**Kick-off: robot cell for moulding plastic onto electrodes**

Customers who mould plastic onto flat electrodes still load the mould by hand. This is slow, and it puts people beside a hot, closing tool. We will build a fenced robot cell with its own injection press. It takes loose electrodes, moulds them, tests them and sorts the result. We expect to sell 20 cells a year.

**The work**
- Four mouldings per shot, each 36 x 50 x 9 mm. One electrode face stays bare. Each electrode has two 4 mm holes, 32 mm apart.
- Allow for 60 MPa in the cavities, and for plastics that shrink by 0.5 to 2 %.
- Loading must not keep the press from moulding.
- Test the insulation of every moulding at 3 kV DC. Good shots and rejects go into separate 600 x 350 x 180 mm crates.
- A robot must carry 10 kg, tool included, on an ISO 9409-1-50-4-M6 flange, as customers own such tools.

**The site**
- Floor space 8 x 6.5 m with every door open, and 4 m of clear height in any working position.
- 7 t at most, on a plain factory floor.
- 380 V three-phase at 50 Hz, 30 kW; air at 6 bar; cooling water at 3 bar.
- Guard distances to ISO 13857.

**Cost**
A middle-priced machine. Customers pay for uptime and easy repair, not for looks.

**Our means**
We are a general machine builder with turning, milling, grinding, gear cutting, sheet metal, welding, printing and assembly. Foundries, forges, extruders, moulders, spring makers, platers and heat treaters are within reach, as are the usual catalogues of drives, hydraulics, pneumatics and controls.

---

**What one shot asks for**

1. **Clamp force: 600 kN.** Four cavities of 36 x 50 mm and their runners cover about 8,500 mm². At 60 MPa they push with 510 kN. A 220 mm cylinder at 175 bar gives 38,000 mm² x 17.5 MPa = 665 kN, so I rate the clamp at 600 kN, or 71 MPa in the cavities.

2. **Injection: a 32 mm screw.** The mouldings take 4 x 36 x 50 x 9 mm = 65 cm³, the runners about 4 cm³. The screw's 120 mm stroke displaces 96.5 cm³. With 95 kN behind it, the melt sees 95,000 / 804 = 118 MPa.

**Electrodes that must lie still while the press works**

3. **A vertical press with a rotary table.** In a horizontal press the electrodes would hang on an upright face and need holding. Here each is to lie on two pins in the lower mould. These are drawn 4.025 mm thick for their press fit, so where they stand out, here and in the nest, they must be ground thinner to enter the 4 mm holes. A single lower mould would idle the press during loading, so two stand 680 mm apart on a table: one is loaded while the other is moulded. An undercut well in the lower half keeps the shot there when the mould opens.

4. **Three tie bars, none at the front.** Four columns round the mould would put two in the robot's way. I put one bar through the table's centre and two behind the mould. At the cylinder's 660 kN peak each rear bar carries 660 x 340 / (2 x 520) = 216 kN. Their waisted studs are stretched to 300 kN, so their joints at the platen stay shut; that is 411 MPa in the 30.5 mm waist of 42CrMo4, which yields at 650 MPa when quenched and tempered. The middle bar carries 228 kN on M36 bolts. Their preload, and that of the rear bars' bolts at the yoke, has still to be worked out.

5. **An anvil takes the clamp force.** On the table bearing alone, 600 kN at 340 mm would be a moment of 204 kN m on a 260 mm ring. A steel block under the rear mould carries it instead, at about 6 MPa. It is ground to leave a running gap of 0.1 mm. The table bends through that gap, which loads the ring with an estimated 44 kN, still to be tested. At the front, a claw under the rim limits how far a jammed ejector can lift the table.

6. **Indexing.** Table and moulds have an inertia of about 100 kg m². Reaching 90 deg/s in 0.5 s takes 100 x 1.57 / 0.5 = 314 N m; the geared servo gives 900 N m. A hydraulic pin then locks the table.

**Two arms from one set of pieces**

7. **Who reaches what.** Arm 1 serves tray, nest, mould and test nest. The farthest of their centres is 1,402 mm from its J1 axis, with the tool pointing down. A 1.4 m arm would be at full stretch there, so I use 2,019 mm to the wrist (240 + 800 + 979). The forearm turns over backward, so the arm passes between tray and test nest over its own head. One arm could do everything, but each shot would then wait while it emptied the test nest. Arm 2 takes that work. Its shoulder bracket is turned half round; the castings are the same.

8. **Joint loads, stretched level with 10 kg centred 100 mm beyond the flange.** The arm's own masses are estimates, to be weighed.

| Axis | Needs | Rated drive |
|---|---|---|
| J1 | acceleration only: 175 kg m² to 210 deg/s in 0.36 s at 1,800 N m peak | 620 N m; 2 kW, 3:1 gears, 36:1 |
| J2 | 194 N m load + about 470 N m arm | 855 N m; 2 kW, 140:1 |
| J3 | 116 + about 160 N m | 385 N m; 1 kW, 126:1 |
| J4, J5 | about 20 N m, load 100 mm beyond the flange | 60 and 39 N m |
| J6 | 5 N m, load 50 mm off axis | 14 N m |

   The reducers bring their own main bearings. At J2's 2,200 N m peak, the lower arm's narrowest section sees about 20 MPa.

9. **Stops.** J1 and J2 end on steel pins. J1's turret pin is left soft: it is meant to bend in a full-speed crash and then be replaced, which should spare the casting. This is still to be tested.

**Testing a shot that has shrunk**

10. **A nest without pins.** The test pockets follow a pattern shrunk by 1.2 % and are 1.6 mm larger than the cavity. At 0.5 or 2 % the mouldings shift by at most 0.4 mm along either side and still drop in. Probes touch the walls, and two sprung contacts touch each bare electrode, so the tester can first prove contact.

11. **Sorting under the belt's end.** A sliding ridge sheds each shot into one of two crates. Its cylinder is held to 2.5 bar, 123 N, because hands can reach it.

**A fence with an open back**

12. **Slotted 40 mm profile, 1,850 mm high,** holds mesh, panes and doors in its slots. Hoses and service need room behind the press, so three laser scanners guard that side. The conveyor leaves through a 120 mm slot.

**Making twenty a year**

- **Arm castings:** A356, sand cast, T6, milled at the seats. Forty of each don't pay for a die, and a lower arm from solid would start as a 41 kg billet. The shapes need 1.5 degrees of draft and even walls.
- **Press plates:** S235, flame cut, drilled and milled.
- **Guards, lower doors, hood:** laser-cut and folded sheet.
- **Most arm covers, and the clips:** printed PA12, without tools.
- **Gears:** 42CrMo4, turned and hobbed.
- **Frames:** extruded 6063, sawn, drilled and tapped.
- **Bought:** motors, reducers, cylinders, pump, slewing ring, feed screw, heaters, feeder, camera, tester and controls.

**Hoses and cables**

- Each arm's harness climbs through its hollow joints. Through J2 and J3, 10, 8 and 4 mm lines share guide tubes of 20 mm bore, clear of the fast shafts.
- The hoses to the injection unit and the upper mould rise through a notch in the hood's edge, so the hood slides off with them coupled.
- Water reaches the turning moulds through a union round the middle tie bar.

**Assembly and service**

1. Anchor the pedestals. Build each arm from base to wrist, then fit harness and covers.
2. Weld the press base. Build up the bed with cylinders, bars, ring, wheel, anvil and table, then set it on.
3. Fit moulds, platen, injection unit and hopper, then slide on the hood.
4. Build the stations upward, sliding panels in before the next rail.
5. Close the fence round the conveyor, screw the cup tool to arm 1 and set up the crate stand. Wire up, and prove the stop circuit.

Routine service needs covers off, but no joint taken apart: the gear rooms have grease nipples, the hood has panels, and the encoder battery sits behind the base's inlet plate.

**Check against the brief**

| Target | Verdict |
|---|---|
| Loose electrodes | provided with bunker, tray feeder and camera; the picking to be tested. The locating pins are still too thick for the 4 mm holes and must be ground thinner. |
| Four mouldings, 60 MPa | met for clamp force, 71 MPa; the tie bars' M36 bolts are still open |
| Loading during moulding | provided by the second lower mould; arm 1's round has still to be timed against the moulding |
| Shrinkage 0.5 to 2 % | met in the test nest, 0.4 mm of shift in 0.8 mm of room; missed in the mould, whose cavities are cut to 36 x 50 x 9 mm, so that mouldings come out up to 1 mm short. The inserts must be cut larger to suit each plastic. |
| 3 kV test of every moulding | provided; to be tested |
| Separate crates | provided; the slide off the ridge to be tested |
| 10 kg, ISO flange | met for static torque; full-speed moves to be tested |
| 8 x 6.5 m, doors open | met, 7.0 x 5.5 m, but the arms' two control cabinets have still to be placed, and their leads to the arms and the stop circuit laid |
| 4 m height | met, 3.54 m with the injection unit raised |
| 7 t | met by estimate, 5.8 t without the arms' control cabinets; whether a plain floor bears the press feet and holds the pedestals' anchors has to be calculated |
| 380 V, 30 kW | to be tested: the nameplates add up to 34 kW. While the pump is at full load, the controls must therefore pause the barrel heaters, 4.7 kW, and slow the arms, a function not in the model yet, which may lengthen the cycle. The peak of the cycle has still to be measured, and that the press doesn't wait for the slowed loading is to be tested. |
| Air and water | connected at these pressures; the cooling, and the vacuum for arm 1, to be tested |
| ISO 13857 | missed: 50 mm mesh is too coarse so near moving parts, as the table turns 225 mm behind it. A scanner is meant to stop the cell before anyone stands at the mesh beside the table; the fields of all three must first be sized from the stopping times, to ISO 13855. Wherever moving parts come within 850 mm of the mesh, closed polycarbonate panes must replace it, at a higher price, and the fence must be raised until nobody can reach moving parts over it, to 2,700 mm at most. Still to be worked out are stays for the two free posts at the back, which are braced only at 970 mm and would sway, and the frames above the tester's doors and the feeder. |
| 20 a year | met; only casting patterns and a profile die are needed |
| Cost | not costed; bought units and working hours must be priced before release. Uptime is to be proved in a long run. |

I accept three more trade-offs. The anvil is ground to measure in every cell. One bad moulding rejects its whole shot. The shots leave with their runners on.

The model below still has the open mesh, the 1,850 mm fence, the thick locating pins and the small cavities, and lacks the arms' control cabinets and their leads. I won't release the cell until fence, locating pins and cavities are put right, the tie bolts and the floor's load are calculated, the cost is known, the cabinets are placed and wired, and the draw is known to stay within 30 kW.

design.py (build123d, millimetres) builds the pieces and their assembly, and ends with product, the parts list, where each made piece names the folder of its shop programs. Its other words: bodies: what moves as one, the first standing still; joins: how the copies of a body hold; joints: a tree, each at 0 in the pose drawn; stops: copies that meet at the end of a range; couples: gears, screws, belts and cables; followers: pushed along until they touch; springs: their two ends; cables: drawn only; order: each copy with the way it comes from, and how far; show: about six seconds of the product at work; stands: false if it is held, hung or bolted down; mounted: what a wall, door or bench holds; yearly: how many are made in a year; spec: the ratings, loads, sizes and flows of such a product; drives: what moves each axis; tools: tool points with their payload; tolerances: datums, sizes and fits that matter, by piece. Part 1 of 8:

FILE: design.py
"""Insert-moulding cell: two six-axis arms, a vertical rotary-table press, two stations, a conveyor and a fence."""
import math
from collections import defaultdict, namedtuple
from contextlib import contextmanager
from functools import cache

from build123d import *


def circle_of(pcd, count, start=0):
    """Places on a bolt circle."""
    turns = [math.radians(start + 360 * k / count) for k in range(count)]
    return [(pcd / 2 * math.cos(a), pcd / 2 * math.sin(a)) for a in turns]


def corners_of(length, width, u=0, v=0):
    """Places at the corners of a rectangle about (u, v), anticlockwise."""
    return [(u + a * length / 2, v + b * width / 2) for a, b in ((-1, -1), (1, -1), (1, 1), (-1, 1))]


def shifted(spots, u, v):
    return [(a + u, b + v) for a, b in spots]


# ---------------------------------------------------------------- standards
G14 = 13.16  # pipe thread G 1/4, ISO 228
PITCH = {3: 0.5, 4: 0.7, 5: 0.8, 6: 1, 8: 1.25, 10: 1.5, 12: 1.75, G14: 1.337, 16: 2, 20: 2.5, 24: 3, 32: 1.5, 36: 4, 45: 3, 60: 4}  # ISO 261
TAP_DRILL = {3: 2.5, 4: 3.3, 5: 4.2, 6: 5, 8: 6.8, 10: 8.5, 12: 10.2, G14: 11.8, 16: 14, 20: 17.5, 24: 21, 36: 32, 45: 42}
CLEAR = {3: 3.4, 4: 4.5, 5: 5.5, 6: 6.6, 8: 9, 10: 11, 12: 13.5, 16: 17.5, 20: 22, 36: 39}  # ISO 273
HEAD = {3: 5.5, 4: 7, 5: 8.5, 6: 10, 8: 13, 10: 16, 12: 18, 16: 24, 20: 30, 36: 54}  # ISO 4762
BUTTON = {4: (7.6, 2.2), 5: (9.5, 2.75), 6: (10.5, 3.3), 8: (14, 4.4)}  # ISO 7380
WASHER = 1.6  # ISO 7089, M6
SUNK_HEAD = 2.24  # ISO 10642, times the thread
KEY = {14: (5, 9), 38: (10, 22), 40: (12, 23)}  # DIN 6885 by shaft: width, top above the axis
FIT = 0.04  # comes off every spigot
OVERSIZE = 0.05  # of pins that only their press fit holds
J1_SEAT_PLAY = 0.1  # more for the two largest seats, which scatter most in milling
PAIR_D, PAIR_LENGTH = 16, 40  # a round dowel and a diamond pin locate each shoulder and each mould
DIAMOND_PLAY, DIAMOND_LAND = 0.06, 2  # of the diamond pin's head, which takes up 0.22 of pitch either way
KEY_SLOT_PLAY = 0.08  # DIN 6885, hub slot D10
LEAD_IN = 0.5
EDGE_BREAK = 0.3  # on cut edges that a hand meets
DRAFT = 1.5
MIDDLE = [(0, 0)]

# ---------------------------------------------------------------- arms
ARM_PLACES = [(835, 865), (3060, 1540)]
ARM_POSES = [(0, 9.5, -189.5, 180), (180, -17, 17, 0)]  # shoulder bracket, J2, J3, J4
PEDESTAL_HEIGHT, PEDESTAL_PLATE, PEDESTAL_TUBE, PEDESTAL_WALL = 255, 20, 300, 10
J2_OUT, J2_UP, LOWER_ARM, ELBOW_OFFSET, FOREARM, WRIST = 240, 580, 800, 255, 945, 100

Reducer = namedtuple("Reducer", "od flange pcd count screw body depth out_z out_d out_pcd out_count out_screw shaft bore")
J1 = Reducer(260, 16, 240, 8, 10, 220, 28, 35, 200, 180, 10, 10, 70, 40)
J2 = Reducer(190, 14, 170, 12, 8, 146, 35, 30, 130, 100, 10, 12, 50, 24)
J3 = Reducer(176, 14, 158, 8, 8, 138, 32, 30, 116, 70, 8, 10, 50, 24)
J4 = Reducer(147, 11, 132, 6, 5, 115, 32.5, 25, 97, 72, 6, 6, 44, 36)
J5 = Reducer(115, 9, 102, 6, 4, 90, 27.5, 21, 76, 57, 6, 4, 35, 29)
J6 = Reducer(84, 7, 74, 6, 3, 64, 28.5, 20, 54, 40, 8, 3, 24, 19)
INPUT_END, INPUT_PILOTS, COLLAR = 7, {J4: 50, J5: 42, J6: 32}, 3  # a strain wave unit's input stands behind its case, and centres a wheel by its collar
J1_WHEEL_SCREWS, J4_WHEEL_SCREWS, J5_PULLEY_SCREWS = circle_of(55, 4, 45), circle_of(43, 6), circle_of(35.5, 3)

Motor = namedtuple("Motor", "frame corner pilot pcd screw flange length cap shaft stub bore")
LARGE = Motor(140, 180, 110, 160, 8, 14, 160, 50, 38, 48, 24)
MEDIUM = Motor(100, 130, 80, 115, 6, 10, 110, 25, 38, 40, 24)
SMALL = Motor(60, 80, 50, 70, 4, 8, 95, 25, 14, 26, 0)
MOTOR_SPIGOT, SOCKET_AT, SOCKET_ANGLE, PLUG_OUT, PLUG_ENDS, CAP_OUTLET = 3, 0.6, 135, 88, (-50, 100), 195
J2_SOCKET_TURN = -90  # the J2 motor's case is turned so that its plug lies forward and down
STEADY, STEADY_WEB = 22.2, (170, 174)  # a bore in a hollow motor's cap carries the far end of the guide tube

J1_MODULE, J1_PINION, J1_WHEEL, J1_MOTOR_ANGLE, J1_GEAR_Z, J1_GEAR_WIDTH = 2, 24, 72, 198, 373, 18
J4_MODULE, J4_PINION, J4_WHEEL, J4_GEAR_WIDTH = 1.5, 28, 40, 12
J1_CENTRES, J4_CENTRES = J1_MODULE * (J1_PINION + J1_WHEEL) / 2, J4_MODULE * (J4_PINION + J4_WHEEL) / 2
BACKLASH = 0.1
J1_SEAL, J4_SEAL = (34, 72, 10), (34, 44, 7)  # DIN 3760; they shut the gear rooms, which are filled with grease NLGI 00
TUBE_PILOT, TUBE_PLAY, TUBE_FLANGE, TUBE_SCREWS = 38, 0.06, (57, 4), circle_of(48, 3)  # the cable tubes of J1 and J4, on which those seals run
TUBE_O_RING, TUBE_GROOVE, TUBE_GROOVE_Z, TUBE_TRACK = (35, 1.5), (35.6, 2.1), -5, (-107, -85)  # ISO 3601; the track is hardened and ground
J1_NIPPLE, J1_OUTLET, J4_NIPPLE, J4_OUTLET = [(60, 0)], [(30, -52)], [(0, 28)], [(0, -28)]  # where the grease is changed
PULLEY_D, BELT_CENTRES, BELT_WIDTH, BELT_Z = 45, 486, 9, 118  # HTD 3M, 48 teeth, belt 1116

BASE_PLAN, BASE_FOOT, BASE_HEIGHT, BASE_SCREWS = (440, 480), 25, 330, corners_of(380, 420)
INLET_X, INLET_Z, INLET_TOP, INLET_SCREWS, SOCKET_DROP = 235, 100, 190, corners_of(124, 124), 22
BOARD_SIZE, BOARD_RISE, BOARD_SCREWS, BOARD_THICKNESS = (70, 36), 14, [(-30, -6), (30, -6)], 1.6
BOARD_PILLARS = [(x, BOARD_RISE - y) for x, y in BOARD_SCREWS]
HOLDER_PEGS, HOLDER_PEG = [(-23.25, 14), (23.25, 2)], 2.65  # of the cell holder, Keystone 2460
FILLER_AT = [(195, -30)]
TURRET_UNDER, TURRET_TOP, TURRET_R, NOSE_TOP, TOWER_TOP, TURRET_SEAT = 358, 405, 165, 440, 475, 396
TURRET_SCREWS = circle_of(J1.out_pcd, J1.out_count, J1_MOTOR_ANGLE)[2:-1]
J1_MOTOR_AT = circle_of(2 * J1_CENTRES, 1, J1_MOTOR_ANGLE)[0]
DOG_ANGLES, DOG_R, DOG_SCREWS = (130, -50), 145, [(0, -12), (0, 12)]
TRIM_SCREWS, MARK_BLOCK, BLANK_PLATE = [(-18, 0), (18, 0)], (54, 18, 14), 4  # datum blocks for mastering, and plates on the spare mounting faces
STOP_PIN, TURRET_PIN, BASE_PIN = 20, (175, TURRET_UNDER + 45), (-121, 315)  # J1 stops pin on pin; x and z of their inner ends
TURRET_PIN_LENGTH = 110  # this pin is not hardened: it takes up a crash by bending, and is then renewed
SHOULDER_SCREWS, SHOULDER_DOWELS = corners_of(90, 90), [(-65, 0), (65, 0)]
SHOULDER_R, J2_MOTOR_Y, SHOULDER_RIM_Y, SHOULDER_PARTING, REDUCER_Y = 106, -40, -110, -64, -92
ARM_INNER, ARM_PARTING, ARM_OUTER, ARM_SEAT, ARM_WALL = -117, -146, -190, -138, 8
ARM_OUTLINE = [(0, 0, 105), (1568, 400, -1500), (0, LOWER_ARM, 92), (-1568, 400, -1500)]
ARM_WINDOWS = [(0, 126), (LOWER_ARM, 92)]  # height, diameter
ARM_POCKETS, ARM_POCKET, ARM_POCKET_DEPTH = (295, 485), (76, 170, 14), 3  # in the inner face, with a rib between them
HUB_COVER_SCREWS, OVAL_COVER_SCREWS = circle_of(144, 4, 45), [(-54, 0), (54, 0), (-43, -150), (43, -150)]
CLIP_HEIGHTS, EYE_AT, STOP_HEIGHTS, FITTING_SCREWS = (160, 560), (-25, 365), (123, 680), [(-30, 0), (30, 0)]
ARM_STOP, SHOULDER_PIN_ANGLES, SHOULDER_PIN_Y, EAR_Y = (88, 26, 8), (-117, 187), -54, -88  # J2 stops on two pins, at these angles from upright
ELBOW_R, ELBOW_END, ELBOW_ROOM_R, ELBOW_CAP_SCREWS = 92, 103, 77, circle_of(166, 4, 45)
J4_BARREL_R, J4_REAR, J4_FRONT, J4_BORE, J4_REAR_BORE = 102, 120, 330, 174, 116
J4_RING_SCREWS, REAR_COVER_SCREWS = circle_of(189, 6, 30), circle_of(148, 4, 45)
J4_SEAT, J4_CASE_FRONT, J4_MOTOR_X, GEAR_CASE_SCREWS = 352, 318, 288, circle_of(154, 4, 45)
BOX_AT, BOX_SIZE, BOX_Y, BOX_WINDOW, BOX_SCREWS = (216, 230), (190, 210), -106, (130, 150), corners_of(156, 176)
HUB_X, HUB_SEAT, HUB_FACED, TROUGH_LOW, TROUGH_HIGH, TROUGH_RIM, COVER_HEIGHT = 372, 392, 56, 62, 105, 128, 24
TROUGH_OUTLINE = [(442, 0, 66), (600, -4, 66), (FOREARM, 0, 62), (600, 4, 66)]
FOREARM_RIB_X = 846
MOTOR_BOSS = (14, 40, 6)  # four carry the J5 motor's plate; slim, so that the trough's wall feeds them
BELT_COVER_SCREWS = [(x, side * y) for x, y in ((540, 56), (700, 55), (860, 51)) for side in (-1, 1)]
J5_MOTOR_X, J5_MOTOR_Z, J5_SEAT, J5_FLOOR = FOREARM - BELT_CENTRES, 100, 81, 112
MOTOR_PLATE_SCREWS, MOTOR_BOX_SCREWS, RISER_X = corners_of(76, 84), [(560, -30), (560, 30)], 525
J5_HOUSING_SCREWS, DRAINS = circle_of(101, 6, 30), [(577, 0), (870, 0)]
WRIST_R, WRIST_TOP, WRIST_REAR, J6_SEAT, CHANNEL_Z = 56, 43, -28, 60, 34
WRIST_SCREWS, WRIST_DOWELS, SHIELD_SCREWS = corners_of(36, 61), [(40, -22), (40, 22)], [(-20, 29), (20, 29), (0, -35)]
BRAKE_SCREWS = circle_of(38, 2)
TOOL_SCREWS, TOOL_DOWEL, TOOL_RECESS = circle_of(50, 4, 45), [(25, 0)], 31.5  # ISO 9409-1-50-4-M6
ADAPTER_LENGTH, ADAPTER_SCREWS, GRIPPER_LENGTH, JAW_OUT, JAW_STROKE = 80, circle_of(52, 4), 50, 18, 6
FINGER_SCREWS = [(6, -5), (6, 5)]
CAVITIES, CUP_PLATE, CUP_LENGTH = corners_of(70, 90), 15, 55  # the pattern is shared by mould, nest and tool

# ---------------------------------------------------------------- press
PRESS_PLACE = (845, 2410)
BED_PLAN, BED_UNDER, BED_TOP = (1390, 1344), 1010, 1080
PRESS_LEG, PRESS_LEGS, PRESS_FOOT, PRESS_WALL = 70, corners_of(1304, 1258), 60, 6
BASE_WIDTH, BASE_DEPTH = 1386, 1340
CABINET_LENGTH, CABINET_TOP, SKID, HOOD = 1420, 930, 20, 2
HOSES_AT, HOSE_RISERS, HOSE_NOTCH = (275, 700), 760, (340, 104, 19)  # the hoses leave by a notch, which lies about the hood's front edge
HOOD_HATCH_AT, HOOD_HATCH, HOOD_HATCH_SCREWS = (165, -230), (440, 680, 20), corners_of(470, 560)  # over the manifold's ports
HOOD_SCREWS, SKID_FEET = (-600, 0, 600), [(-620, 640), (620, 640)]
SERVICE_OPENING, SERVICE_SCREWS, CLINCH_HOLE = (800, 620, 20), corners_of(830, 500), 8.75  # at the controller and at the tank
SWITCH_BOX, SWITCH_SCREWS, SWITCH_Z, GLAND_Z = (120, 180, 100), [(0, -105), (0, 105)], 740, 195  # main switch
WATER_AT, WATER_BLOCK, WATER_SCREWS, WATER_MAINS = (100, 635), (100, 70, 120), [(-65, 0), (65, 0)], [(-25, 0), (25, 0)]  # just inside the rear panel
REAR_GUARD_AT, REAR_GUARD, REAR_GUARD_SCREWS = (-30, 618), (740, 640, 4), [(x, 0) for x in (-310, 0, 310)]
TANK_AT, TANK_SCREWS, CONTROL_AT, CONTROL_SCREWS = (-170, 0), corners_of(840, 1000), (500, 0), corners_of(200, 840)
TIE_BARS, TIE_D, BUSH_D = [(0, 0), (-385, 520), (385, 520)], 80, 92
TABLE_D, TABLE_HOLE, TABLE_UNDER, TABLE_TOP, MOULD_OUT = 1200, 180, 1120, 1160, 340
SLEW_BORE, SLEW_D, SLEW_PCD, SLEW_HEIGHT = 120, 260, 150, 26
SLEW_INNER_SCREWS, SLEW_OUTER_SCREWS = [(x, y) for x, y in circle_of(SLEW_PCD, 12) if abs(x) > 1], circle_of(226, 6)  # the union's pipes take two holes
TABLE_PILOT, TABLE_SCREWS_SUNK, TABLE_HOLDS = (196, 5), 21, corners_of(160, 880)  # the wheel's spigot centres the table; fixture holes
TABLE_MODULE, TABLE_PINION, TABLE_WHEEL, TABLE_GEAR_WIDTH = 3, 24, 96, 30
TABLE_CENTRES, INDEXER_SCREWS = TABLE_MODULE * (TABLE_PINION + TABLE_WHEEL) / 2, corners_of(116, 116)
INDEXER_PILOT, ORBITAL_PILOT = 60, 80
BED_HOLDS, CARRIAGE_HOLDS = [(-400, 0), (400, 0)], [(0, -62), (0, 62)]  # fixture holes
ANVIL_SCREWS, RUNNING_GAP = [(-100, 0), (100, 0)], 0.1  # the anvil is ground to measure: this gap where it is widest, and 0.06 at least
INDEX_OUT, INDEX_BUSH, INDEX_SLOT, INDEX_IN = 530, (25, 35, 36), 1, 25  # the pin that locks the table, and its bushes, slotted along the radius
UNION_D, UNION_STEMS, UNION_SCREWS, UNION_PORT_Z = 172, circle_of(SLEW_PCD, 2, 90), [(0, -105), (0, 105)], 1190  # water for the lower moulds
RIM_ANGLES, RIM_R, RIM_BLOCK, EJECT_ANGLE = (-135, -90, -45, 45, 135), 632, (55, 70, 70), -90
CLAW_ANGLES, CLAW_R, CLAW_SPAN, CLAW_HEIGHT = (-90, 90), 566, (550, 600), 32  # under the table's rim at each mould
TONGUE_R, TONGUE, CLAW_GAP = 584, (24, 39), 0.3  # the block in front of the ejector holds the claw down by this tongue
MOULD, MOULD_BASE, MOULD_RISER, MOULD_PLATE, UPPER_MOULD, INSERT = 320, 20, 100, 80, 100, (140, 165, 20)
MOULD_SCREWS, MOULD_CLAMPS, GUIDE_PINS = corners_of(260, 160), corners_of(480, 200), corners_of(260, 260)
INSERT_R, INSERT_PLAY, INSERT_SCREWS, MOULD_HOLDS = 10, 0.1, [(-55, 0), (55, 0)], corners_of(160, 280)
CAVITY, CAVITY_R, UPPER_CAVITY = (36, 50, 6), 7, 3
RUNNER, RUNNER_DEPTH, EDGE_GATE, WELL_ANGLE = 9, 3, (2, 5, 1), 82  # runners, gates and the undercut cold well lie in the lower half, so the shot stays there
LOCATING_PINS, LOCATING_PIN = [(x, y + v) for x, y in CAVITIES for v in (-16, 16)], (4, 20)  # two holes of each electrode go over them
GUIDE_BUSH, MOULD_DOWELS, TABLE_DOWELS = (25, 34, 80), [(-130, 0), (130, 0)], [(-240, 0), (240, 0)]
WATER_UNDER, WATER_CROSS, CORE_WATER, CAVITY_WATER, FITTING_LENGTH = 30, -100, 22, 52, 18  # a U of channels under each insert
WATER_DEPTH = MOULD / 2 + 2
SPRUE_SHANK, SPRUE_HEAD, NOZZLE_WELL = 18, 8, 72
EJECTOR_PLATE, PIN_RETAINER, PIN_HEAD, EJECTOR_STROKE, EJECTOR_GAP = 15, 10, 5, 70, 10
EJECTOR_ROOM = MOULD_RISER - EJECTOR_PLATE - PIN_RETAINER  # 5 more than the stroke, so the cylinder bottoms before the plate does
RETURN_PINS, RETURN_PIN, RETURN_HEAD = corners_of(128, 220), 16, (22, 7)
SPRING_D, SPRING_WIRE, SPRING_COILS, SPRING_FREE, SPRING_POCKET = 40, 3, 13, 180, 60  # four of 1.25 N/mm press the ejector plate home with 225 N; 220 to 560 MPa
PLATEN_UNDER, PLATEN_TOP, YOKE_TOP, YOKE, CLAMP_STROKE = 1720, 1850, 560, 120, 260
PLATEN_OUTLINE = [(-108, -85), (108, -85), (445, 250), (445, 580), (-445, 580), (-445, 250)]
EYE_BOLTS = [(-390, 360), (390, 360)]
NOZZLE_WAY, DECK_PLATE, DECK_SCREWS = 160, 40, corners_of(130, 240)
GUIDE_RODS, LIFT_RAMS, SHOT_RAMS = [(185, -150), (-185, 150)], [(-185, -150), (185, 150)], [(-185, 0), (185, 0)]
ROD_D, ROD_LENGTH, ROD_FOOT_SCREWS, ROD_BUSH_D = 45, 1130, circle_of(94, 3, 30), 55
ROD_PIN = [(0, 55)]
CARRIAGE_LOW, CARRIAGE_PLATE, THROAT, CARRIAGE_FRONT, CARRIAGE_SIDE = 2450, 60, 150, -95, 260
CARRIAGE_HIGH = CARRIAGE_LOW + CARRIAGE_PLATE + THROAT
CROSSHEAD_Z, CARRIAGE_STROKE, SHOT_RANGE = 2835, 200, (-30, 90)
BARREL_D, SCREW_D, BARREL_END, BARREL_SCREWS, THROAT_SCREWS = 90, 32, 1733, circle_of(64, 4, 45), corners_of(116, 116)
BARREL_THREAD, NOZZLE_THREAD, NOZZLE_HEXAGON, NOZZLE_SEAT = (45, 34), (45, 8, 32), (55, -17, -1), 46  # the nozzle seats at the bore, before its shoulder touches
SCREW_TOP, SCREW_LENGTH, ORBITAL_SCREWS = 2790, 977, circle_of(180, 4, 45)
SPLINE, SPLINE_LENGTH = (6, 26, 32, 6), 38  # ISO 14 on the screw and the motor's shaft: splines, minor, major, width
COUPLING_SCREWS, SCREW_SEAT = (-16, 16), (10.5, 10)  # set screws in seats draw the screw back: their heights; a seat's diameter and floor
FEED_Z, FEED_SCREWS, CHUTE, CHUTE_WALL, CHUTE_RUN = 2600, corners_of(96, 40), 60, 3, 270
FEED_OPENING, FEED_BORES, FEED_FLOOR = (54, 80, 4), (50, 30), FEED_Z - 42  # the chute's slope runs on through throat and barrel into the flights
SPOUT_AT, SPOUT_D, SPOUT_WALL, SPOUT_LENGTH = [(0, 45)], 35, 1.5, 80  # in the chute's floor; empties the hopper
RODDING_AT = [(0, 65)]  # a second spout, level in the chute's side, lets a rod in to break a bridge
THROAT_WATER, THROAT_PORT = 57, (-35, 50)  # channels round three sides of the barrel
HOPPER, HOPPER_NECK, HOPPER_FUNNEL, HOPPER_WALL, HOPPER_SHEET = 365, 100, 215, 195, 1.5
NECK_PLATE, NECK_SHEET, NECK_SCREWS = (140, 130, 6), 6, corners_of(90, 112)  # the plates over and under the gate: length, width and corner radius
SLIDE_WIDTH, SLIDE_SHEET, SLIDE_ROOM, SLIDE_TRAVEL, SLIDE_CLAMP = 90, 2.5, 3, 70, [(-50, 0)]  # the gate under the hopper
GUARD_SCREWS, TAIL_SCREWS, HANDLE_SCREWS = [(-22, 0), (22, 0)], [(-44, -44), (44, 44)], [(-60, 0), (60, 0)]
JUNCTION_SCREWS = [(-45, 0), (45, 0)]
PUSH_ROD_AT, PUSH_ARM_SCREWS, PUSH_ARM = (CARRIAGE_SIDE + 16, -59.5), [(118, -50), (138, -50)], 6
Ram = namedtuple("Ram", "bore od rod stroke cap piston flange plate screw pitch thread")
SPARE_STROKE = 20  # left in the cylinders when the mould is shut and the nozzle seated, so that they press
CLAMP_RAM = Ram(220, 260, 200, CLAMP_STROKE + SPARE_STROKE, 40, 50, 320, 40, 20, 260, 36)
EJECT_RAM = Ram(50, 65, 28, EJECTOR_STROKE + EJECTOR_GAP, 25, 30, 100, 20, 10, 76, 0)
INDEX_RAM = Ram(40, 55, 25, 30, 25, 30, 100, 20, 10, 76, 0)
LIFT_RAM = Ram(80, 100, 45, CARRIAGE_STROKE + SPARE_STROKE, 60, 110, 130, 60, 10, 104, 16)
SHOT_RAM = Ram(80, 100, 45, SHOT_RANGE[1] - SHOT_RANGE[0], 70, 80, 140, 70, 12, 108, 16)
RAM_SCREWS_SUNK = {LIFT_RAM: 30, SHOT_RAM: 10}

# ---------------------------------------------------------------- frames
PROFILE, SLOT, SLOT_LIP, SLOT_DEPTH, CORE_D, KEY_HOLE = 40, 8.4, 4.5, 12.5, 6.8, 7  # slot 8, with room for acrylic sheet of 8 +-0.35
FRAME_UNDER, FRAME_TOP, PANEL_LAP, PANE = 95, 1850, 12, 8
PANE_ROOM = 2.5  # at each edge of an acrylic sheet, which grows with heat and damp
PANE_LAP = SLOT_DEPTH - PANE_ROOM
PANE_DROP = PANEL_LAP - PANE_LAP  # an upright pane stands in its lower slot, and has its room at the top
LOW_RAIL, TOP_RAIL = FRAME_UNDER + PROFILE / 2, FRAME_TOP - PROFILE / 2
HATCH_SILL, HATCH_RAIL = 760, 920  # the conveyor leaves by a slot of 120, ISO 13857
MESH_PITCH, MESH_WIRE = 50, 4
FENCE_LEFT, FENCE_RIGHT, FENCE_FRONT, FENCE_REAR = 20, 4200, 20, 3100  # middles of the posts
FENCE_RUNS = [[(FENCE_LEFT, y) for y in (FENCE_REAR, 1695, 415, FENCE_FRONT)] + [(1020, FENCE_FRONT), (1620, FENCE_FRONT)],
              [(2900, FENCE_FRONT)] + [(FENCE_RIGHT, y) for y in (FENCE_FRONT, 260, 1020, 2040)],
              [(FENCE_RIGHT, 2080)] + [(x, FENCE_REAR) for x in (FENCE_RIGHT, 2900, 1600)]]
THROUGH_RAILS = [(FENCE_RUNS[1][1], FENCE_RUNS[2][1]), (FENCE_RUNS[2][1], FENCE_RUNS[2][3])]  # the right and rear top rails run in one length; 300 N across gives 51 MPa
MIDDLE_POSTS = [FENCE_RUNS[1][2:] + FENCE_RUNS[2][:1], FENCE_RUNS[2][2:3]]  # these end under them, each held by a screw from above
HATCH_WIDTH, GATE_SPAN = 720, 960
BRACED_ENDS, BRACE_Z, BRACE, BRACE_SCREW = [(FENCE_RUNS[0][0], 1), (FENCE_RUNS[-1][-1], -1)], 970, 280, 215  # braces to the press
POST_LINKS = [("+X", 1640, FENCE_FRONT), ("+X", 2880, FENCE_FRONT), ("+Y", 2060, FENCE_RIGHT)]  # where two posts touch
LINK_HEIGHTS, STATION_TIES = (300, 1650), (-450, 450)
STATION, STATION_PLACES, DECK_UNDER, DECK_TOP = 1240, [(-620, 1055), (2260, 620)], 685, 700
STATION_SPAN, STATION_HALF = STATION - 2 * PROFILE, (STATION - PROFILE) / 2
DECK_RAIL, SILL_RAIL, ROOF_RAIL_Y = DECK_UNDER - PROFILE / 2, DECK_TOP + PROFILE / 2, -365
DECK_FIXINGS = corners_of(2 * STATION_HALF, 800)
DOOR_WIDTH, DOOR_GAP, PIVOT_IN, DOOR_SWING, DOOR_MID_RAIL = 570, 3, 28, 110, 1255
FENCE_DOORS, FENCE_SWING = ("feeder lower right door", "feeder front right door"), 96  # these open against the fence's corner post
DOOR_UNDER = SILL_RAIL + PROFILE / 2 + DOOR_GAP
DOOR_HEIGHT = TOP_RAIL - SILL_RAIL - PROFILE - 2 * DOOR_GAP
GATE_UNDER, GATE_HEIGHT, GATE_LIGHT = LOW_RAIL + PROFILE / 2 + DOOR_GAP, TOP_RAIL - LOW_RAIL - PROFILE - 2 * DOOR_GAP, GATE_SPAN - 2 * PIVOT_IN - PROFILE
STOP_BUTTON_Z, STOP_KNOB, SCANNER_Z = 1400, 50, 300  # a stop button at each screen, at both sides of the press and at the crates
HOOD_SCANNER_Z = CABINET_TOP + 85  # its field lies 70 over the hood
MAGLOCK, MAGLOCK_RISE, MAGLOCK_SCREWS = (80, 106, 30), 37, [(-25, 0), (25, 0)]  # the guard locks, on the rail under gate and upper doors
KEEPER, KEEPER_RISE, KEEPER_SCREWS = (36, 60, 6), 34, [(0, -18), (0, 18)]  # the armature plate of each leaf: 250 N are 0.13 MPa on its face
LOW_OPENING = DECK_RAIL - LOW_RAIL - PROFILE
WINDOW, WINDOW_R, WINDOW_IN, DOOR_SHEET, PANEL_SHEET = 315, 50, 245, 1.5, 1.2
SCREEN, SCREEN_VIEW, SCREEN_CUTOUT, SCREEN_SCREWS = (370, 265), (296, 180), (326, 240), [(-174, 0), (174, 0)]
GEAR_PLATE_SCREWS, DIN_RAIL_SCREWS, DIN_RAIL_DROP = [(-350, -200), (350, -200)], (-330, 330), 260
STATION_SWITCH_X = -265  # the main switch of both stations is on the back of the feeder
FEEDER_AT, FEEDER_SCREWS, BUNKER_AT, BUNKER_SCREWS = (250, -150), corners_of(370, 530), (-270, -150), corners_of(370, 230)
CAMERA_POST_AT, CAMERA_POST, CAMERA_FOOT_SCREWS = (250, -490), 1000, circle_of(60, 2)
POST_PIN = [(0, 26)]
INSERT_NEST_AT, TEST_NEST_AT, NEST_SCREWS = (330, 330), (-30, 380), [(0, -75), (0, 75)]
PROBE_OUT, PROBE_STROKE, PROBE_Z, PROBE_SCREWS = 126, 20, 30, [(35, -32), (35, 32)]
TESTER_AT, TESTER, TESTER_SCREWS = (150, 110), (200, 140, 70), corners_of(160, 160)  # the insulation tester hangs under the deck
CONVEYOR_START, CONVEYOR_LENGTH, CONVEYOR_Y, CONVEYOR_Z, CONVEYOR_GAUGE = 2080, 2620, 545, 820, 450
DRUM_D, DRUM_IN, CONVEYOR_BELT, CONVEYOR_PROPS, CONVEYOR_LEG = 60, 40, 400, (160, 700), 2340
DRUM_CROWN, TAKE_UP = 0.4, 4  # both drums are crowned, and each end of the idler is set so far either way
TAKE_UP_SLIDE, TAKE_UP_FLOOR, TAKE_UP_GAP, TAKE_UP_PLATE = (15, 20, 42), 5, 12, (60, 8)
TAKE_UP_SLOT, TAKE_UP_SCREW = (8.6, 8.6 + 2 * TAKE_UP, 4), [((PROFILE + TAKE_UP_SLIDE[0]) / 2, 0)]
SLIDER_SCREWS = corners_of(2000, CONVEYOR_GAUGE)
SORTER_Z, SORTER_STROKE, DEFLECTOR_SCREWS = 700, 200, [(-18, 0), (18, 0)]
STAND_AT, STAND_PLAN, STAND_HEIGHT, STAND_TUBE, STAND_WALL, CRATE = (4925, 555), (610, 760), 450, 25, 2, (600, 350, 180)


# ================================================================ features
# A face is named by its outward side and its level; places on it are (y, z) for X, (x, z) for Y and (x, y) for Z.
WAYS = {"+X": (1, 0, 0), "-X": (-1, 0, 0), "+Y": (0, 1, 0), "-Y": (0, -1, 0), "+Z": (0, 0, 1), "-Z": (0, 0, -1)}


def face_at(side, level, spot=(0, 0)):
    u, v = spot
    origin = {"X": (level, u, v), "Y": (u, level, v), "Z": (u, v, level)}[side[1]]
    return Plane(origin, (0, 1, 0) if side[1] == "X" else (1, 0, 0), WAYS[side])


def polygon_of(points):
    return Face(Wire.make_polygon(points))


def wrapped(circles, inset=0):
    """The outline wrapped anticlockwise round circles (x, y, r); a negative r makes a hollow."""
    circles = [(Vector(x, y), r - inset) for x, y, r in circles]
    normals = []
    for (a, ra), (b, rb) in zip(circles, circles[1:] + circles[:1]):
        normals.append(math.atan2((b - a).Y, (b - a).X) - math.acos((ra - rb) / (b - a).length))
    edges = []
    for k, (centre, r) in enumerate(circles):
        sweep = (normals[k] - normals[k - 1]) % math.tau - (math.tau if r < 0 else 0)
        out = [Vector(math.cos(a), math.sin(a)) for a in (normals[k - 1], normals[k - 1] + sweep / 2, normals[k])]
        ahead, r_ahead = circles[(k + 1) % len(circles)]
        edges += [Edge.make_three_point_arc(*(centre + n * r for n in out)), Edge.make_line(centre + out[2] * r, ahead + out[2] * r_ahead)]
    return Face(Wire(edges))


def oblong(length, width, r=0, u=0, v=0):
    if not r:
        return polygon_of(corners_of(length, width, u, v))
    return wrapped([(x, y, r) for x, y in corners_of(length - 2 * r, width - 2 * r, u, v)])


def disc(d, u=0, v=0):
    return Face(Wire.make_circle(d / 2, Plane((u, v, 0))))


def rounded(points, r):
    outline = polygon_of(points)
    return outline.fillet_2d(r, outline.vertices())


def prism(outline, start, end, axis="Z", mode=Mode.ADD):
    """Extrudes an outline between two levels of an axis."""
    plane, way = {"X": (Plane.YZ, 1), "Y": (Plane.XZ, -1), "Z": (Plane.XY, 1)}[axis]
    extrude(plane.offset(way * start) * outline, end - start, dir=WAYS["+" + axis], mode=mode)


def drafted(outline, parting, ends, axis="Z", mode=Mode.ADD):
    """Extrudes an outline from a casting's parting, with draft, to each end (level, edge radius); a negative radius is a chamfer."""
    plane, way = {"Y": (Plane.XZ, -1), "Z": (Plane.XY, 1)}[axis]
    halves = []
    for level, edge in ends:
        base, run = plane.offset(way * parting) * outline, Vector(WAYS["+" + axis]) * (level - parting)
        half = Solid.extrude_taper(base if base.normal_at().dot(run) > 0 else -base, run, DRAFT)
        rim = half.faces().sort_by(Axis((0, 0, 0), run))[-1].edges()
        halves.append(half.fillet(edge, rim) if edge > 0 else half.chamfer(-edge, None, rim) if edge else half)
    add(halves, mode=mode)


def broken(profile, edge=LEAD_IN):
    """A turned profile (r, z), drawn anticlockwise, with its square outer corners chamfered."""
    points, out = [Vector(*p) for p in profile], []
    for before, here, after in zip(points[-1:] + points, points, points[1:] + points[:1]):
        a, b = (here - before).normalized(), (after - here).normalized()
        square = edge and here.X > 0 and a.cross(b).Z > 0.99 and min((here - before).length, (after - here).length) > 2 * edge
        out += [here - a * edge, here + b * edge] if square else [here]
    return [(p.X, p.Y) for p in out]


def revolved(profile):
    return Solid.revolve(Plane.XZ * polygon_of(profile), 360, Axis.Z)


def turn(profile, edge=LEAD_IN):
    """Revolves a profile (r, z) about Z."""
    revolve(Plane.XZ * polygon_of(broken(profile, edge)), Axis.Z)


def sleeve(bore, *steps):
    """A turned profile from its bore and its outer steps (diameter, from, to)."""
    return [(bore / 2, steps[0][1]), *((d / 2, z) for d, low, high in steps for z in (low, high)), (bore / 2, steps[-1][2])]


def sink(side, level, spots, profile):
    tool = revolved(profile)
    add([face_at(side, level, spot) * tool for spot in spots], mode=Mode.SUBTRACT)


def drill(side, level, spots, d, depth):
    sink(side, level, spots, sleeve(0, (d, -depth, 0)))


def seat(side, level, spots, d, depth):
    """A locating bore with its lead-in."""
    sink(side, level, spots, [(0, -depth), (d / 2, -depth), (d / 2, -LEAD_IN), (d / 2 + LEAD_IN, 0), (0, 0)])


def tap(side, level, spots, size, depth):
    """Blind threads; the tap drill runs three pitches further."""
    r, end = TAP_DRILL[size] / 2, depth + 3 * PITCH[size]
    sink(side, level, spots, [(0, -end - 0.6 * r), (r, -end), (r, -depth), (size / 2, -depth), (size / 2, 0), (0, 0)])


def water_way(side, level, spots, depth):
    """Drilled cooling channels, tapped G 1/4 at the mouth."""
    r = TAP_DRILL[G14] / 2
    sink(side, level, spots, [(0, -depth - 0.6 * r), (r, -depth), (r, -12), (G14 / 2, -12), (G14 / 2, 0), (0, 0)])


def dowel_hole(side, level, spots, d, depth):
    """Blind reamed holes; the drill runs 1 further."""
    r = d / 2 - 0.1
    sink(side, level, spots, [(0, -depth - 1 - 0.6 * r), (r, -depth - 1), (r, -depth), (d / 2, -depth), (d / 2, 0), (0, 0)])


def counterbore(side, level, spots, size, sunk, depth):
    sink(side, level, spots, sleeve(0, (CLEAR[size], -depth, -sunk), (HEAD[size] + (1 if size < 8 else 2), -sunk, 0)))


def countersink(side, level, spots, size, depth):
    r, top = CLEAR[size] / 2, SUNK_HEAD * size / 2
    sink(side, level, spots, [(0, -depth), (r, -depth), (r, r - top), (top, 0), (0, 0)])


def keyway(shaft, start, end):
    width, top = KEY[shaft]
    prism(oblong(top + 0.3, width, u=(top + 0.3) / 2), start, end, mode=Mode.SUBTRACT)


def key(shaft, start, end):
    width, top = KEY[shaft]
    prism(oblong(5, width - FIT, u=top - 2.5), start, end)


def barbed_spigot(hole, wall, slit=True):
    """A thin skirt under z = 0, whose barb catches 0.3 behind a wall. A short one is slit into four legs; a long one has two narrow barbs, and goes oval to pass."""
    r, tip = hole / 2 - 0.15, hole / 2 + 0.3
    barb = [(r - 1, -wall - 2.5), (r - 0.3, -wall - 2.5), (tip, -wall - 0.6), (tip, -wall - 0.2)]
    if slit:
        turn([*barb, (r, -wall - 0.2), (r, 0), (r - 1, 0)], 0)
        for size in ((6, hole + 4), (hole + 4, 6)):
            prism(oblong(*size), -wall - 3, 0, mode=Mode.SUBTRACT)
    else:
        turn(sleeve(2 * r - 2.4, (2 * r, -wall - 3, 0)), 0.3)
        add(revolved([*barb, (r - 1, -wall - 0.2)]).intersect(Solid.extrude(oblong(hole + 4, 6), (0, 0, -wall - 3))).solids())


def cut_teeth(module, teeth, start, end):
    """Involute teeth of 20 degrees, one of them on +X."""
    pitch, pressure = module * teeth / 2, math.radians(20)
    base, root, tip = pitch * math.cos(pressure), pitch - 1.25 * module, pitch + 1.1 * module

    def flank(r, side):
        roll = math.acos(min(base / r, 1))
        half = (math.pi * module / 2 - BACKLASH) / (2 * pitch) + math.tan(pressure) - pressure - math.tan(roll) + roll
        angle = math.pi / teeth + side * (math.pi / teeth - half)
        return Vector(r * math.cos(angle), r * math.sin(angle), start)

    low = max(base, root)
    edges = [Edge.make_three_point_arc(flank(low, s), flank(0.6 * low + 0.4 * tip, s), flank(tip, s)) for s in (-1, 1)]
    edges += [Edge.make_line(flank(r, -1), flank(r, 1)) for r in (root, tip)]
    edges += [Edge.make_line(flank(root, s), flank(low, s)) for s in (-1, 1) if low > root]
    gap = Solid.extrude(Face(Wire(edges)), (0, 0, end - start))
    with PolarLocations(0, teeth):
        add(gap, mode=Mode.SUBTRACT)


Sheet = namedtuple("Sheet", "flat thickness bends")  # bends: (y of the line, angle), all along x, inner radius one thickness
BEND_K = 0.38


def allowance(thickness, angle):
    return math.radians(abs(angle)) * thickness * (1 + BEND_K)


def setback(thickness, angle):
    """How much nearer the bend line lies than the outer corner."""
    return 2 * thickness * math.tan(math.radians(abs(angle) / 2)) - allowance(thickness, angle) / 2


def fold(sheet):
    """Folds a blank upward; what lies about y = 0 stays flat."""
    flat, t, bends = sheet
    far = 2 * flat.bounding_box().diagonal
    strip = lambda a, b: flat.intersect(oblong(2 * far, abs(b - a), v=(a + b) / 2)).faces()
    solids = []
    for way in (1, -1):
        place, edge = Location(), 0
        for line, angle in sorted((b for b in bends if b[0] * way > 0), key=lambda b: abs(b[0])):
            zone = way * allowance(t, angle)
            start = line - zone / 2
            solids += [place * Solid.extrude(f, (0, 0, t)) for f in strip(edge, start)]
            span, hinge = strip(start, start + zone)[0].bounding_box(), Axis((0, start, 2 * t), (way, 0, 0))
            section = Plane.XZ.offset(-start) * oblong(span.size.X, t, 0, span.center().X, t / 2)
            solids.append(place * Solid.revolve(section, angle, hinge))
            place = place * Pos(0, start, 2 * t) * Rot(way * angle, 0, 0) * Pos(0, -start - zone, -2 * t)
            edge = start + zone
        solids += [place * Solid.extrude(f, (0, 0, t)) for f in strip(edge, way * far)]
    add(solids)


def break_edges(plate, thickness):
    """Chamfers the cut edges of a sheet or plate on both sides; round holes stay square."""
    across = lambda edge: abs(edge.length - thickness) < 0.001
    cut_faces = [face for face in plate.faces() if any(map(across, face.edges()))]
    chamfer([edge for face in cut_faces for edge in face.edges() if not across(edge) and not edge.is_closed], EDGE_BREAK)


def pierced(outline, spots, d):
    return outline.cut(*(disc(d, *spot) for spot in spots)).face()


# ================================================================ standard parts
def hexagon(across_flats):
    return polygon_of(circle_of(across_flats / math.cos(math.pi / 6), 6))


def flats(across_flats, start, end):
    """Cuts a hexagon on a turned piece."""
    prism(disc(2 * across_flats).cut(hexagon(across_flats)).face(), start, end, mode=Mode.SUBTRACT)


def make_cap_screw(size, length):
    with BuildPart() as screw:
        turn(sleeve(0, (size, -length, 0), (HEAD[size], 0, size)), 0)
        prism(hexagon(0.8 * size), 0.45 * size, size, mode=Mode.SUBTRACT)
    return screw.part


def make_button_screw(size, length):
    d, height = BUTTON[size]
    with BuildPart() as screw:
        turn([(0, -length), (size / 2, -length), (size / 2, 0), (d / 2, 0), (0.46 * d, 0.4 * height), (0.22 * d, height), (0, height)], 0)
        prism(hexagon(0.62 * size), 0.4 * height, height, mode=Mode.SUBTRACT)
    return screw.part


def make_sunk_screw(size, length):
    top = SUNK_HEAD * size / 2
    with BuildPart() as screw:
        turn([(0, -length), (size / 2, -length), (size / 2, size / 2 - top), (top, 0), (0, 0)], 0)
        prism(hexagon(0.62 * size), -0.4 * size, 0, mode=Mode.SUBTRACT)
    return screw.part


def make_set_screw(size, length):
    with BuildPart() as screw:
        turn(sleeve(0, (size, -length, 0)))
        prism(hexagon(size / 2), -size / 2, 0, mode=Mode.SUBTRACT)
    return screw.part


def make_dowel(size, length):
    """An m6 pin, tight in its reamed hole; drawn at the nominal size."""
    return make_ring(0, size, length)


def make_diamond_pin():
    """The second pin of a pair that lies along X: its head is relieved, and locates along Y only."""
    r, half, land = PAIR_D / 2, PAIR_LENGTH / 2, DIAMOND_LAND / 2
    relief = polygon_of([(land, -r), (PAIR_D, -r), (PAIR_D, r), (land, r), (land, r - LEAD_IN), (0.7 * r, 0), (land, LEAD_IN - r)])
    with BuildPart() as pin:
        turn(sleeve(0, (PAIR_D + OVERSIZE, 0, half), (PAIR_D - DIAMOND_PLAY, half, PAIR_LENGTH)))
        for angle in (0, 180):
            prism(Rot(0, 0, angle) * relief, half, PAIR_LENGTH, mode=Mode.SUBTRACT)
    return pin.part


def make_ring(bore, d, length, start=0):
    with BuildPart() as ring:
        turn(sleeve(bore, (d, start, start + length)), 0.3)
    return ring.part


def make_o_ring(bore, cord):
    with BuildPart() as ring:
        Torus((bore + cord) / 2, cord / 2)
    return ring.part


def make_nut(size, across_flats, height):
    with BuildPart() as nut:
        prism(hexagon(across_flats), 0, height)
        drill("+Z", height, MIDDLE, size, height)
    return nut.part


GREASE_NIPPLE_D = 6  # thread, major diameter
GREASE_NIPPLE_DEEP = 5.5  # length of the thread
GREASE_NIPPLE_AF = 7  # hexagon, across flats
GREASE_NIPPLE_BODY = 3  # height of the hexagon
GREASE_NIPPLE_ANGLE = 0  # the head's lean from the thread's axis
GREASE_NIPPLE_Z = 3  # height at which the head's axis leaves the thread's
GREASE_NIPPLE_OUT = 0  # along the head's axis to its foot
GREASE_NIPPLE_HEAD = 6.5  # diameter of the head's bead, which the coupler grips


def make_grease_nipple_nipple():
    lean = math.radians(GREASE_NIPPLE_ANGLE)
    along = (math.sin(lean), 0, math.cos(lean))
    with BuildPart() as nipple:
        Cylinder(GREASE_NIPPLE_D / 2, GREASE_NIPPLE_DEEP, align=(Align.CENTER, Align.CENTER, Align.MAX))
        chamfer(nipple.edges().group_by(Axis.Z)[0], 0.6)
        with BuildSketch():
            RegularPolygon(GREASE_NIPPLE_AF / 2, 6, major_radius=False, rotation=30)  # a flat faces +x
        extrude(amount=GREASE_NIPPLE_BODY)
        with BuildSketch(Plane(origin=(0, 0, GREASE_NIPPLE_Z), x_dir=(along[2], 0, -along[0]), z_dir=(0, -1, 0))):  # half the head
            f = GREASE_NIPPLE_OUT
            Polygon((0, 0), (3, 0), (3, f), (2.45, f + 1.4), (2.45, f + 2.8), (GREASE_NIPPLE_HEAD / 2, f + 3.8), (GREASE_NIPPLE_HEAD / 2, f + 4.9), (1.6, f + 7.5), (0, f + 7.5), align=None)
        revolve(axis=Axis((0, 0, GREASE_NIPPLE_Z), along))
        with Locations(Plane(origin=(0, 0, GREASE_NIPPLE_Z), x_dir=(along[2], 0, -along[0]), z_dir=along).offset(GREASE_NIPPLE_OUT + 7.5)):
            Cylinder(1, 1, mode=Mode.SUBTRACT)
            with Locations((0, 0, -0.9)):
                Sphere(0.9)  # the ball that closes it
        with Locations((0, 0, -GREASE_NIPPLE_DEEP)):
            Cylinder(1.25, GREASE_NIPPLE_DEEP + GREASE_NIPPLE_Z, align=(Align.CENTER, Align.CENTER, Align.MIN), mode=Mode.SUBTRACT)
    return nipple.part


def make_hammer_nut():
    with BuildPart() as nut:
        prism(polygon_of([(-9.5, 0), (-9.5, -2.5), (-7, -5), (7, -5), (9.5, -2.5), (9.5, 0)]), -3.9, 3.9, "X")
        prism(oblong(7.8, 7.8), 0, 2.2)
        drill("+Z", 2.2, MIDDLE, 6, 7.2)
    return nut.part


# ================================================================ arm: bought drives
def flange_spots(unit):
    return circle_of(unit.pcd, unit.count)


def output_spots(unit):
    return circle_of(unit.out_pcd, unit.out_count, 0 if unit is J1 else 180 / unit.out_count)


def motor_spots(motor, turned=0):
    return circle_of(motor.pcd, 4, 45 + turned)


def make_reducer_case(unit):
    """The flange seats on z = 0, the output looks up."""
    shaft, body, top = unit.shaft / 2 + 0.1, (unit.body - FIT) / 2, unit.out_z - 8
    with BuildPart() as case:
        turn([(shaft, -unit.depth), (body, -unit.depth), (body, 0), (unit.od / 2, 0), (unit.od / 2, unit.flange), (body, unit.flange),
              (body, top), (unit.out_d / 2 + 0.1, top), (unit.out_d / 2 + 0.1, 8.1), (unit.out_d / 2 + 3.1, 8.1), (unit.out_d / 2 + 3.1, 1.9),
              (shaft, 1.9), (shaft, -1.9), (shaft + 8, -1.9), (shaft + 8, -12.1), (shaft, -12.1)])
        drill("+Z", unit.flange, flange_spots(unit), CLEAR[unit.screw], unit.flange)
        if unit is J1:
            seat("-Z", -unit.depth, MIDDLE, *J1_SEAL[1:])
        if unit is J3:  # carries its motor
            seat("-Z", -unit.depth, MIDDLE, MEDIUM.pilot, MOTOR_SPIGOT + 1)
            tap("-Z", -unit.depth, motor_spots(MEDIUM), MEDIUM.screw, 12)
    return case.part


def make_reducer_output(unit):
    with BuildPart() as output:
        turn(sleeve(unit.shaft + 0.2, (unit.out_d + 6, 2, 8), (unit.out_d - FIT, 8, unit.out_z)))  # the collar is the main bearing's inner race
        drill("+Z", unit.out_z, output_spots(unit), unit.out_screw, 2.2 * unit.out_screw)
    return output.part


def make_reducer_input(unit):
    """The hollow input shaft, with its eccentric or wave generator."""
    rear, end, top = -unit.depth, -unit.depth - INPUT_END, unit.out_z + (11 if unit is J1 else -1)
    inside = [(unit.shaft + 16, -12, -2), (unit.shaft - FIT, -2, top)]
    with BuildPart() as shaft:
        if unit in (J1, J2, J3):
            turn(sleeve(unit.bore, (unit.shaft, rear + (J1_SEAL[2] + 1 if unit is J1 else 5), -12), *inside))
        else:
            turn(sleeve(unit.bore, (INPUT_PILOTS[unit] - FIT, end, rear - 0.4), (unit.shaft, rear - 0.4, -12), *inside))
        if unit is J1:
            drill("+Z", top, J1_WHEEL_SCREWS, 6, 14)
        if motor := {J2: LARGE, J3: MEDIUM}.get(unit):
            drill("-Z", rear, MIDDLE, motor.shaft, 42)
            keyway(motor.shaft, rear, rear + 42)
        if unit is J4:
            drill("-Z", end, J4_WHEEL_SCREWS, 3, 6)
        if unit is J5:
            drill("-Z", end, J5_PULLEY_SCREWS, 3, 6)
    return shaft.part

def motor_stack(motor):
    """Bearing size and width, and where stator, rear bearing and brake begin."""
    width = round(0.1 * motor.length)
    return motor.shaft + 3, round(1.9 * motor.shaft + 5), width, width + 4, round(0.68 * motor.length), round(0.8 * motor.length)


def make_motor_flange(motor):
    """The mounting face is z = 0, the shaft points down."""
    journal, race, width, *_ = motor_stack(motor)
    with BuildPart() as flange:
        prism(oblong(motor.frame, motor.frame), 0, motor.flange)
        prism(disc(motor.corner), 0, motor.flange, mode=Mode.INTERSECT)
        prism(disc(motor.pilot - FIT), -MOTOR_SPIGOT, 0)
        drill("+Z", motor.flange, MIDDLE, race, motor.flange)
        drill("+Z", 0, MIDDLE, motor.shaft + 0.2, MOTOR_SPIGOT)
        drill("+Z", motor.flange, motor_spots(motor), CLEAR[motor.screw], motor.flange)
    return flange.part


def make_motor_case(motor):
    journal, race, width, stator, bearing, brake = motor_stack(motor)
    with BuildPart() as case:
        prism(rounded(circle_of(motor.frame / math.cos(math.pi / 8), 8, 22.5), motor.frame / 14), motor.flange, motor.length)
        sink("+Z", 0, MIDDLE, sleeve(0, (0.84 * motor.frame, motor.flange, bearing), (race, bearing, brake), (0.84 * motor.frame, brake, motor.length)))
        if motor is LARGE:  # flutes over the flange's screws
            drill("+Z", motor.length, circle_of(motor.pcd, 4, SOCKET_ANGLE)[1:], 30, motor.length)
        if motor.bore:
            add(Rot(0, 0, SOCKET_ANGLE) * face_at("+X", motor.frame / 2 - 6, (0, SOCKET_AT * motor.length)).location * Solid.make_cylinder(8, 7), mode=Mode.SUBTRACT)
    return case.part


def make_motor_stator(motor):
    _, _, _, start, bearing, _ = motor_stack(motor)
    winding, end = 0.78 * motor.frame, bearing - 3
    with BuildPart() as stator:
        turn(sleeve(0.5 * motor.frame + 1, (winding, start, start + 8), (0.84 * motor.frame, start + 8, end - 8), (winding, end - 8, end)), 0)
    return stator.part


def make_motor_rotor(motor):
    journal, _, width, stator, bearing, _ = motor_stack(motor)
    with BuildPart() as rotor:
        turn(sleeve(motor.bore, (motor.shaft, -motor.stub, 0.2), (journal - 0.1, 0.2, width + 0.1), (journal + 5, width + 0.1, stator + 8),
                    (0.5 * motor.frame, stator + 8, bearing - 11), (journal + 5, bearing - 11, bearing - 0.1), (journal - 0.1, bearing - 0.1, motor.length + 8)), 0)
        key(motor.shaft, -motor.stub + 1, -MOTOR_SPIGOT - 3)
    return rotor.part


def make_motor_bearing(motor):
    return make_ring(*motor_stack(motor)[:3])


def make_motor_brake(motor):
    journal, *_, start = motor_stack(motor)
    return make_ring(journal + 0.4, 0.84 * motor.frame, motor.length - start, start)


def make_motor_encoder(motor):
    return make_ring(motor_stack(motor)[0] + 0.4, 0.65 * motor.frame, 10, motor.length)


def make_motor_cap(motor):
    top = motor.length + motor.cap
    with BuildPart() as cap:
        prism(disc(motor.frame - 1), motor.length, top)
        fillet(cap.edges().sort_by(Axis.Z)[-1], 5)
        prism(disc(motor.frame - 7), motor.length, top - 4, mode=Mode.SUBTRACT)
        if motor is LARGE:
            drill("+Y", motor.frame / 2, [(0, CAP_OUTLET)], 21, 10)
            turn(sleeve(STEADY, (motor.frame - 4, *STEADY_WEB)), 1)
        else:
            seat("-Z", top - 4, MIDDLE, STEADY if motor.bore else 16, 4)
    return cap.part


def make_motor_lid():
    """Covers the brake's terminals."""
    with BuildPart() as lid:
        prism(oblong(28, 60, 5, v=80), LARGE.frame / 2, LARGE.frame / 2 + 16, "Y")
        fillet(lid.faces().sort_by(Axis.Y)[-1].edges(), 3)
    return lid.part


def make_motor_plug():
    with BuildPart() as plug:
        turn(sleeve(0, (28, PLUG_ENDS[0], 70), (22, 70, PLUG_ENDS[1])), 1.2)
        prism(disc(16), LARGE.frame / 2 - 6 - PLUG_OUT, 0, "X")
    return plug.part


def make_straight_plug():
    with BuildPart() as plug:
        turn(sleeve(0, (16, -4, 0), (20, 0, 12)))
    return plug.part


# ================================================================ arm: pedestal and base
PEDESTAL_GAP = PEDESTAL_HEIGHT - 2 * PEDESTAL_PLATE


def make_pedestal_sole():
    with BuildPart() as plate:
        prism(oblong(460, 450, 10), 0, PEDESTAL_PLATE)
        break_edges(plate, PEDESTAL_PLATE)
        drill("+Z", PEDESTAL_PLATE, corners_of(400, 390) + MIDDLE, CLEAR[20], PEDESTAL_PLATE)  # floor anchors and drain
    return plate.part


def make_pedestal_column():
    with BuildPart() as tube:
        prism(oblong(PEDESTAL_TUBE, PEDESTAL_TUBE, 2 * PEDESTAL_WALL), 0, PEDESTAL_GAP)
        prism(oblong(PEDESTAL_TUBE - 2 * PEDESTAL_WALL, PEDESTAL_TUBE - 2 * PEDESTAL_WALL, PEDESTAL_WALL), 0, PEDESTAL_GAP, mode=Mode.SUBTRACT)
    return tube.part


def make_pedestal_rib():
    with BuildPart() as rib:
        prism(oblong(60, PEDESTAL_WALL), 0, PEDESTAL_GAP)
    return rib.part


def make_pedestal_top():
    with BuildPart() as plate:
        prism(oblong(*BASE_PLAN, 20), 0, PEDESTAL_PLATE)
        break_edges(plate, PEDESTAL_PLATE)
        drill("+Z", PEDESTAL_PLATE, BASE_SCREWS, 16, PEDESTAL_PLATE)
    return plate.part


@cache
def base_skin():
    with BuildPart() as skin:
        drafted(oblong(*BASE_PLAN, 40), 0, [(BASE_FOOT, 4)])
        loft([Pos(0, 0, BASE_FOOT - 5) * oblong(356, 356, 110), Pos(0, 0, BASE_HEIGHT) * oblong(300, 300, 138)], ruled=True)
        fillet(skin.faces().filter_by(Plane.XY).sort_by(Axis.Z)[1].inner_wires()[0].edges(), 12)
        drafted(oblong(150, 160, 12, INLET_X - 69.2), 0, [(INLET_TOP, 8)])
    return skin.part


@cache
def base_room():
    with BuildPart() as room:
        loft([oblong(338, 338, 100), Pos(0, 0, BASE_HEIGHT - 30) * oblong(285, 285, 125)], ruled=True)
        fillet(room.faces().sort_by(Axis.Z)[-1].edges(), 8)
        drafted(oblong(120, 124, 8, INLET_X - 72), 0, [(INLET_TOP - 14, 6)])
    return room.part


def make_base():
    with BuildPart() as base:
        add(base_skin())
        add(base_room(), mode=Mode.SUBTRACT)
        prism(oblong(200, 2 * INLET_TOP + 20), INLET_X, INLET_X + 20, "X", Mode.SUBTRACT)
        seat("+Z", BASE_HEIGHT, MIDDLE, J1.body + J1_SEAT_PLAY, 32)
        tap("+Z", BASE_HEIGHT, circle_of(J1.pcd, J1.count, J1_MOTOR_ANGLE), J1.screw, 21)
        counterbore("+Z", BASE_FOOT, BASE_SCREWS, 16, 2, BASE_FOOT)
        drill("+X", INLET_X, [(0, INLET_Z)], 96, 25)
        tap("+X", INLET_X, shifted(INLET_SCREWS, 0, INLET_Z), 5, 9)
        sink("+Z", INLET_TOP, FILLER_AT, sleeve(0, (34, -16, -1), (52, -1, 0)))
        drill("-X", BASE_PIN[0] - 32, [(0, BASE_PIN[1])], STOP_PIN, 32)
    return base.part


def make_inlet_plate():
    with BuildPart() as plate:
        prism(oblong(140, 140, 8), 0, 4)
        drill("+Z", 4, INLET_SCREWS, CLEAR[5], 4)
        drill("+Z", 4, [(0, -SOCKET_DROP)], 36, 4)
        drill("+Z", 4, corners_of(38, 38, 0, -SOCKET_DROP)[::2], 4, 4)
        drill("+Z", 4, BOARD_PILLARS, 3, 4)
    return plate.part


def make_base_socket():
    with BuildPart() as socket:
        turn(sleeve(0, (35.6, -14, 24)))
        prism(oblong(48, 48, 4), 0, 3)
        drill("+Z", 24, MIDDLE, 30, 14)
        prism(oblong(3, 4, u=14.5), 10, 23)
        drill("+Z", 3, corners_of(38, 38)[::2], CLEAR[4], 3)
    return socket.part


def make_backup_board():
    """Keeps the encoders' counts while the controller is off."""
    with BuildPart() as board:
        prism(oblong(*BOARD_SIZE), 0, BOARD_THICKNESS)
        drill("+Z", BOARD_THICKNESS, BOARD_SCREWS, 3.2, BOARD_THICKNESS)
        drill("+Z", BOARD_THICKNESS, HOLDER_PEGS, HOLDER_PEG, BOARD_THICKNESS)
    return board.part


def make_board_pillar():
    with BuildPart() as pillar:
        prism(hexagon(5.5), 0, 8)
        prism(disc(3), -4, 0)
        drill("+Z", 8, MIDDLE, 3, 6)
    return pillar.part


def make_inspection_cap():
    with BuildPart() as cap:
        prism(disc(50), 0, 26)
        fillet(cap.edges().sort_by(Axis.Z)[-1], 10)
        drill("-Z", 0, MIDDLE, 28, 20)
        barbed_spigot(34, 13, slit=False)
    return cap.part


# ================================================================ arm: turret and shoulder
def tower_plan(outline):
    return Pos(*J1_MOTOR_AT) * Rot(0, 0, J1_MOTOR_ANGLE) * outline


def tower_face(angle, along=0):
    """A place halfway up one of the motor tower's drafted walls, x level."""
    foot = Pos(*J1_MOTOR_AT, TURRET_UNDER) * Rot(0, 0, J1_MOTOR_ANGLE + angle) * Pos(TOWER / 2, 0, 0) * Rot(0, -DRAFT, 0)
    return foot * face_at("+X", 0, (along, (TURRET_TOP + TOWER_TOP) / 2 - TURRET_UNDER)).location


TOWER, TUBE_SEAT, TUBE_SPOT_FACE, TUBE_ANGLE = 150, TURRET_TOP - 1, TUBE_FLANGE[0] + 1, J1_MOTOR_ANGLE - 180
TOWER_PLATE_AT, TURRET_MARKS = tower_face(0), [tower_face(90), Pos(-10, 138, TURRET_TOP)]


def dog_place(angle):
    return Rot(0, 0, angle) * Pos(DOG_R, 0, TURRET_TOP - 2)


@cache
def turret_skin():
    with BuildPart() as skin:
        drafted(wrapped([(0, 0, TURRET_R), (J2_OUT, 0, 96)]), TURRET_UNDER, [(TURRET_TOP, 14)])
        drafted(disc(174, J2_OUT), TURRET_UNDER, [(NOSE_TOP, 0)])
        drafted(tower_plan(oblong(TOWER, TOWER, 28)), TURRET_UNDER, [(TOWER_TOP, 0)])
    return skin.part


@cache
def turret_room():
    with BuildPart() as room:
        drafted(disc(102, *J1_MOTOR_AT), TOWER_TOP, [(TURRET_TOP, 8)])
        drafted(disc(86, J2_OUT), NOSE_TOP, [(TURRET_UNDER, 0)])
    return room.part
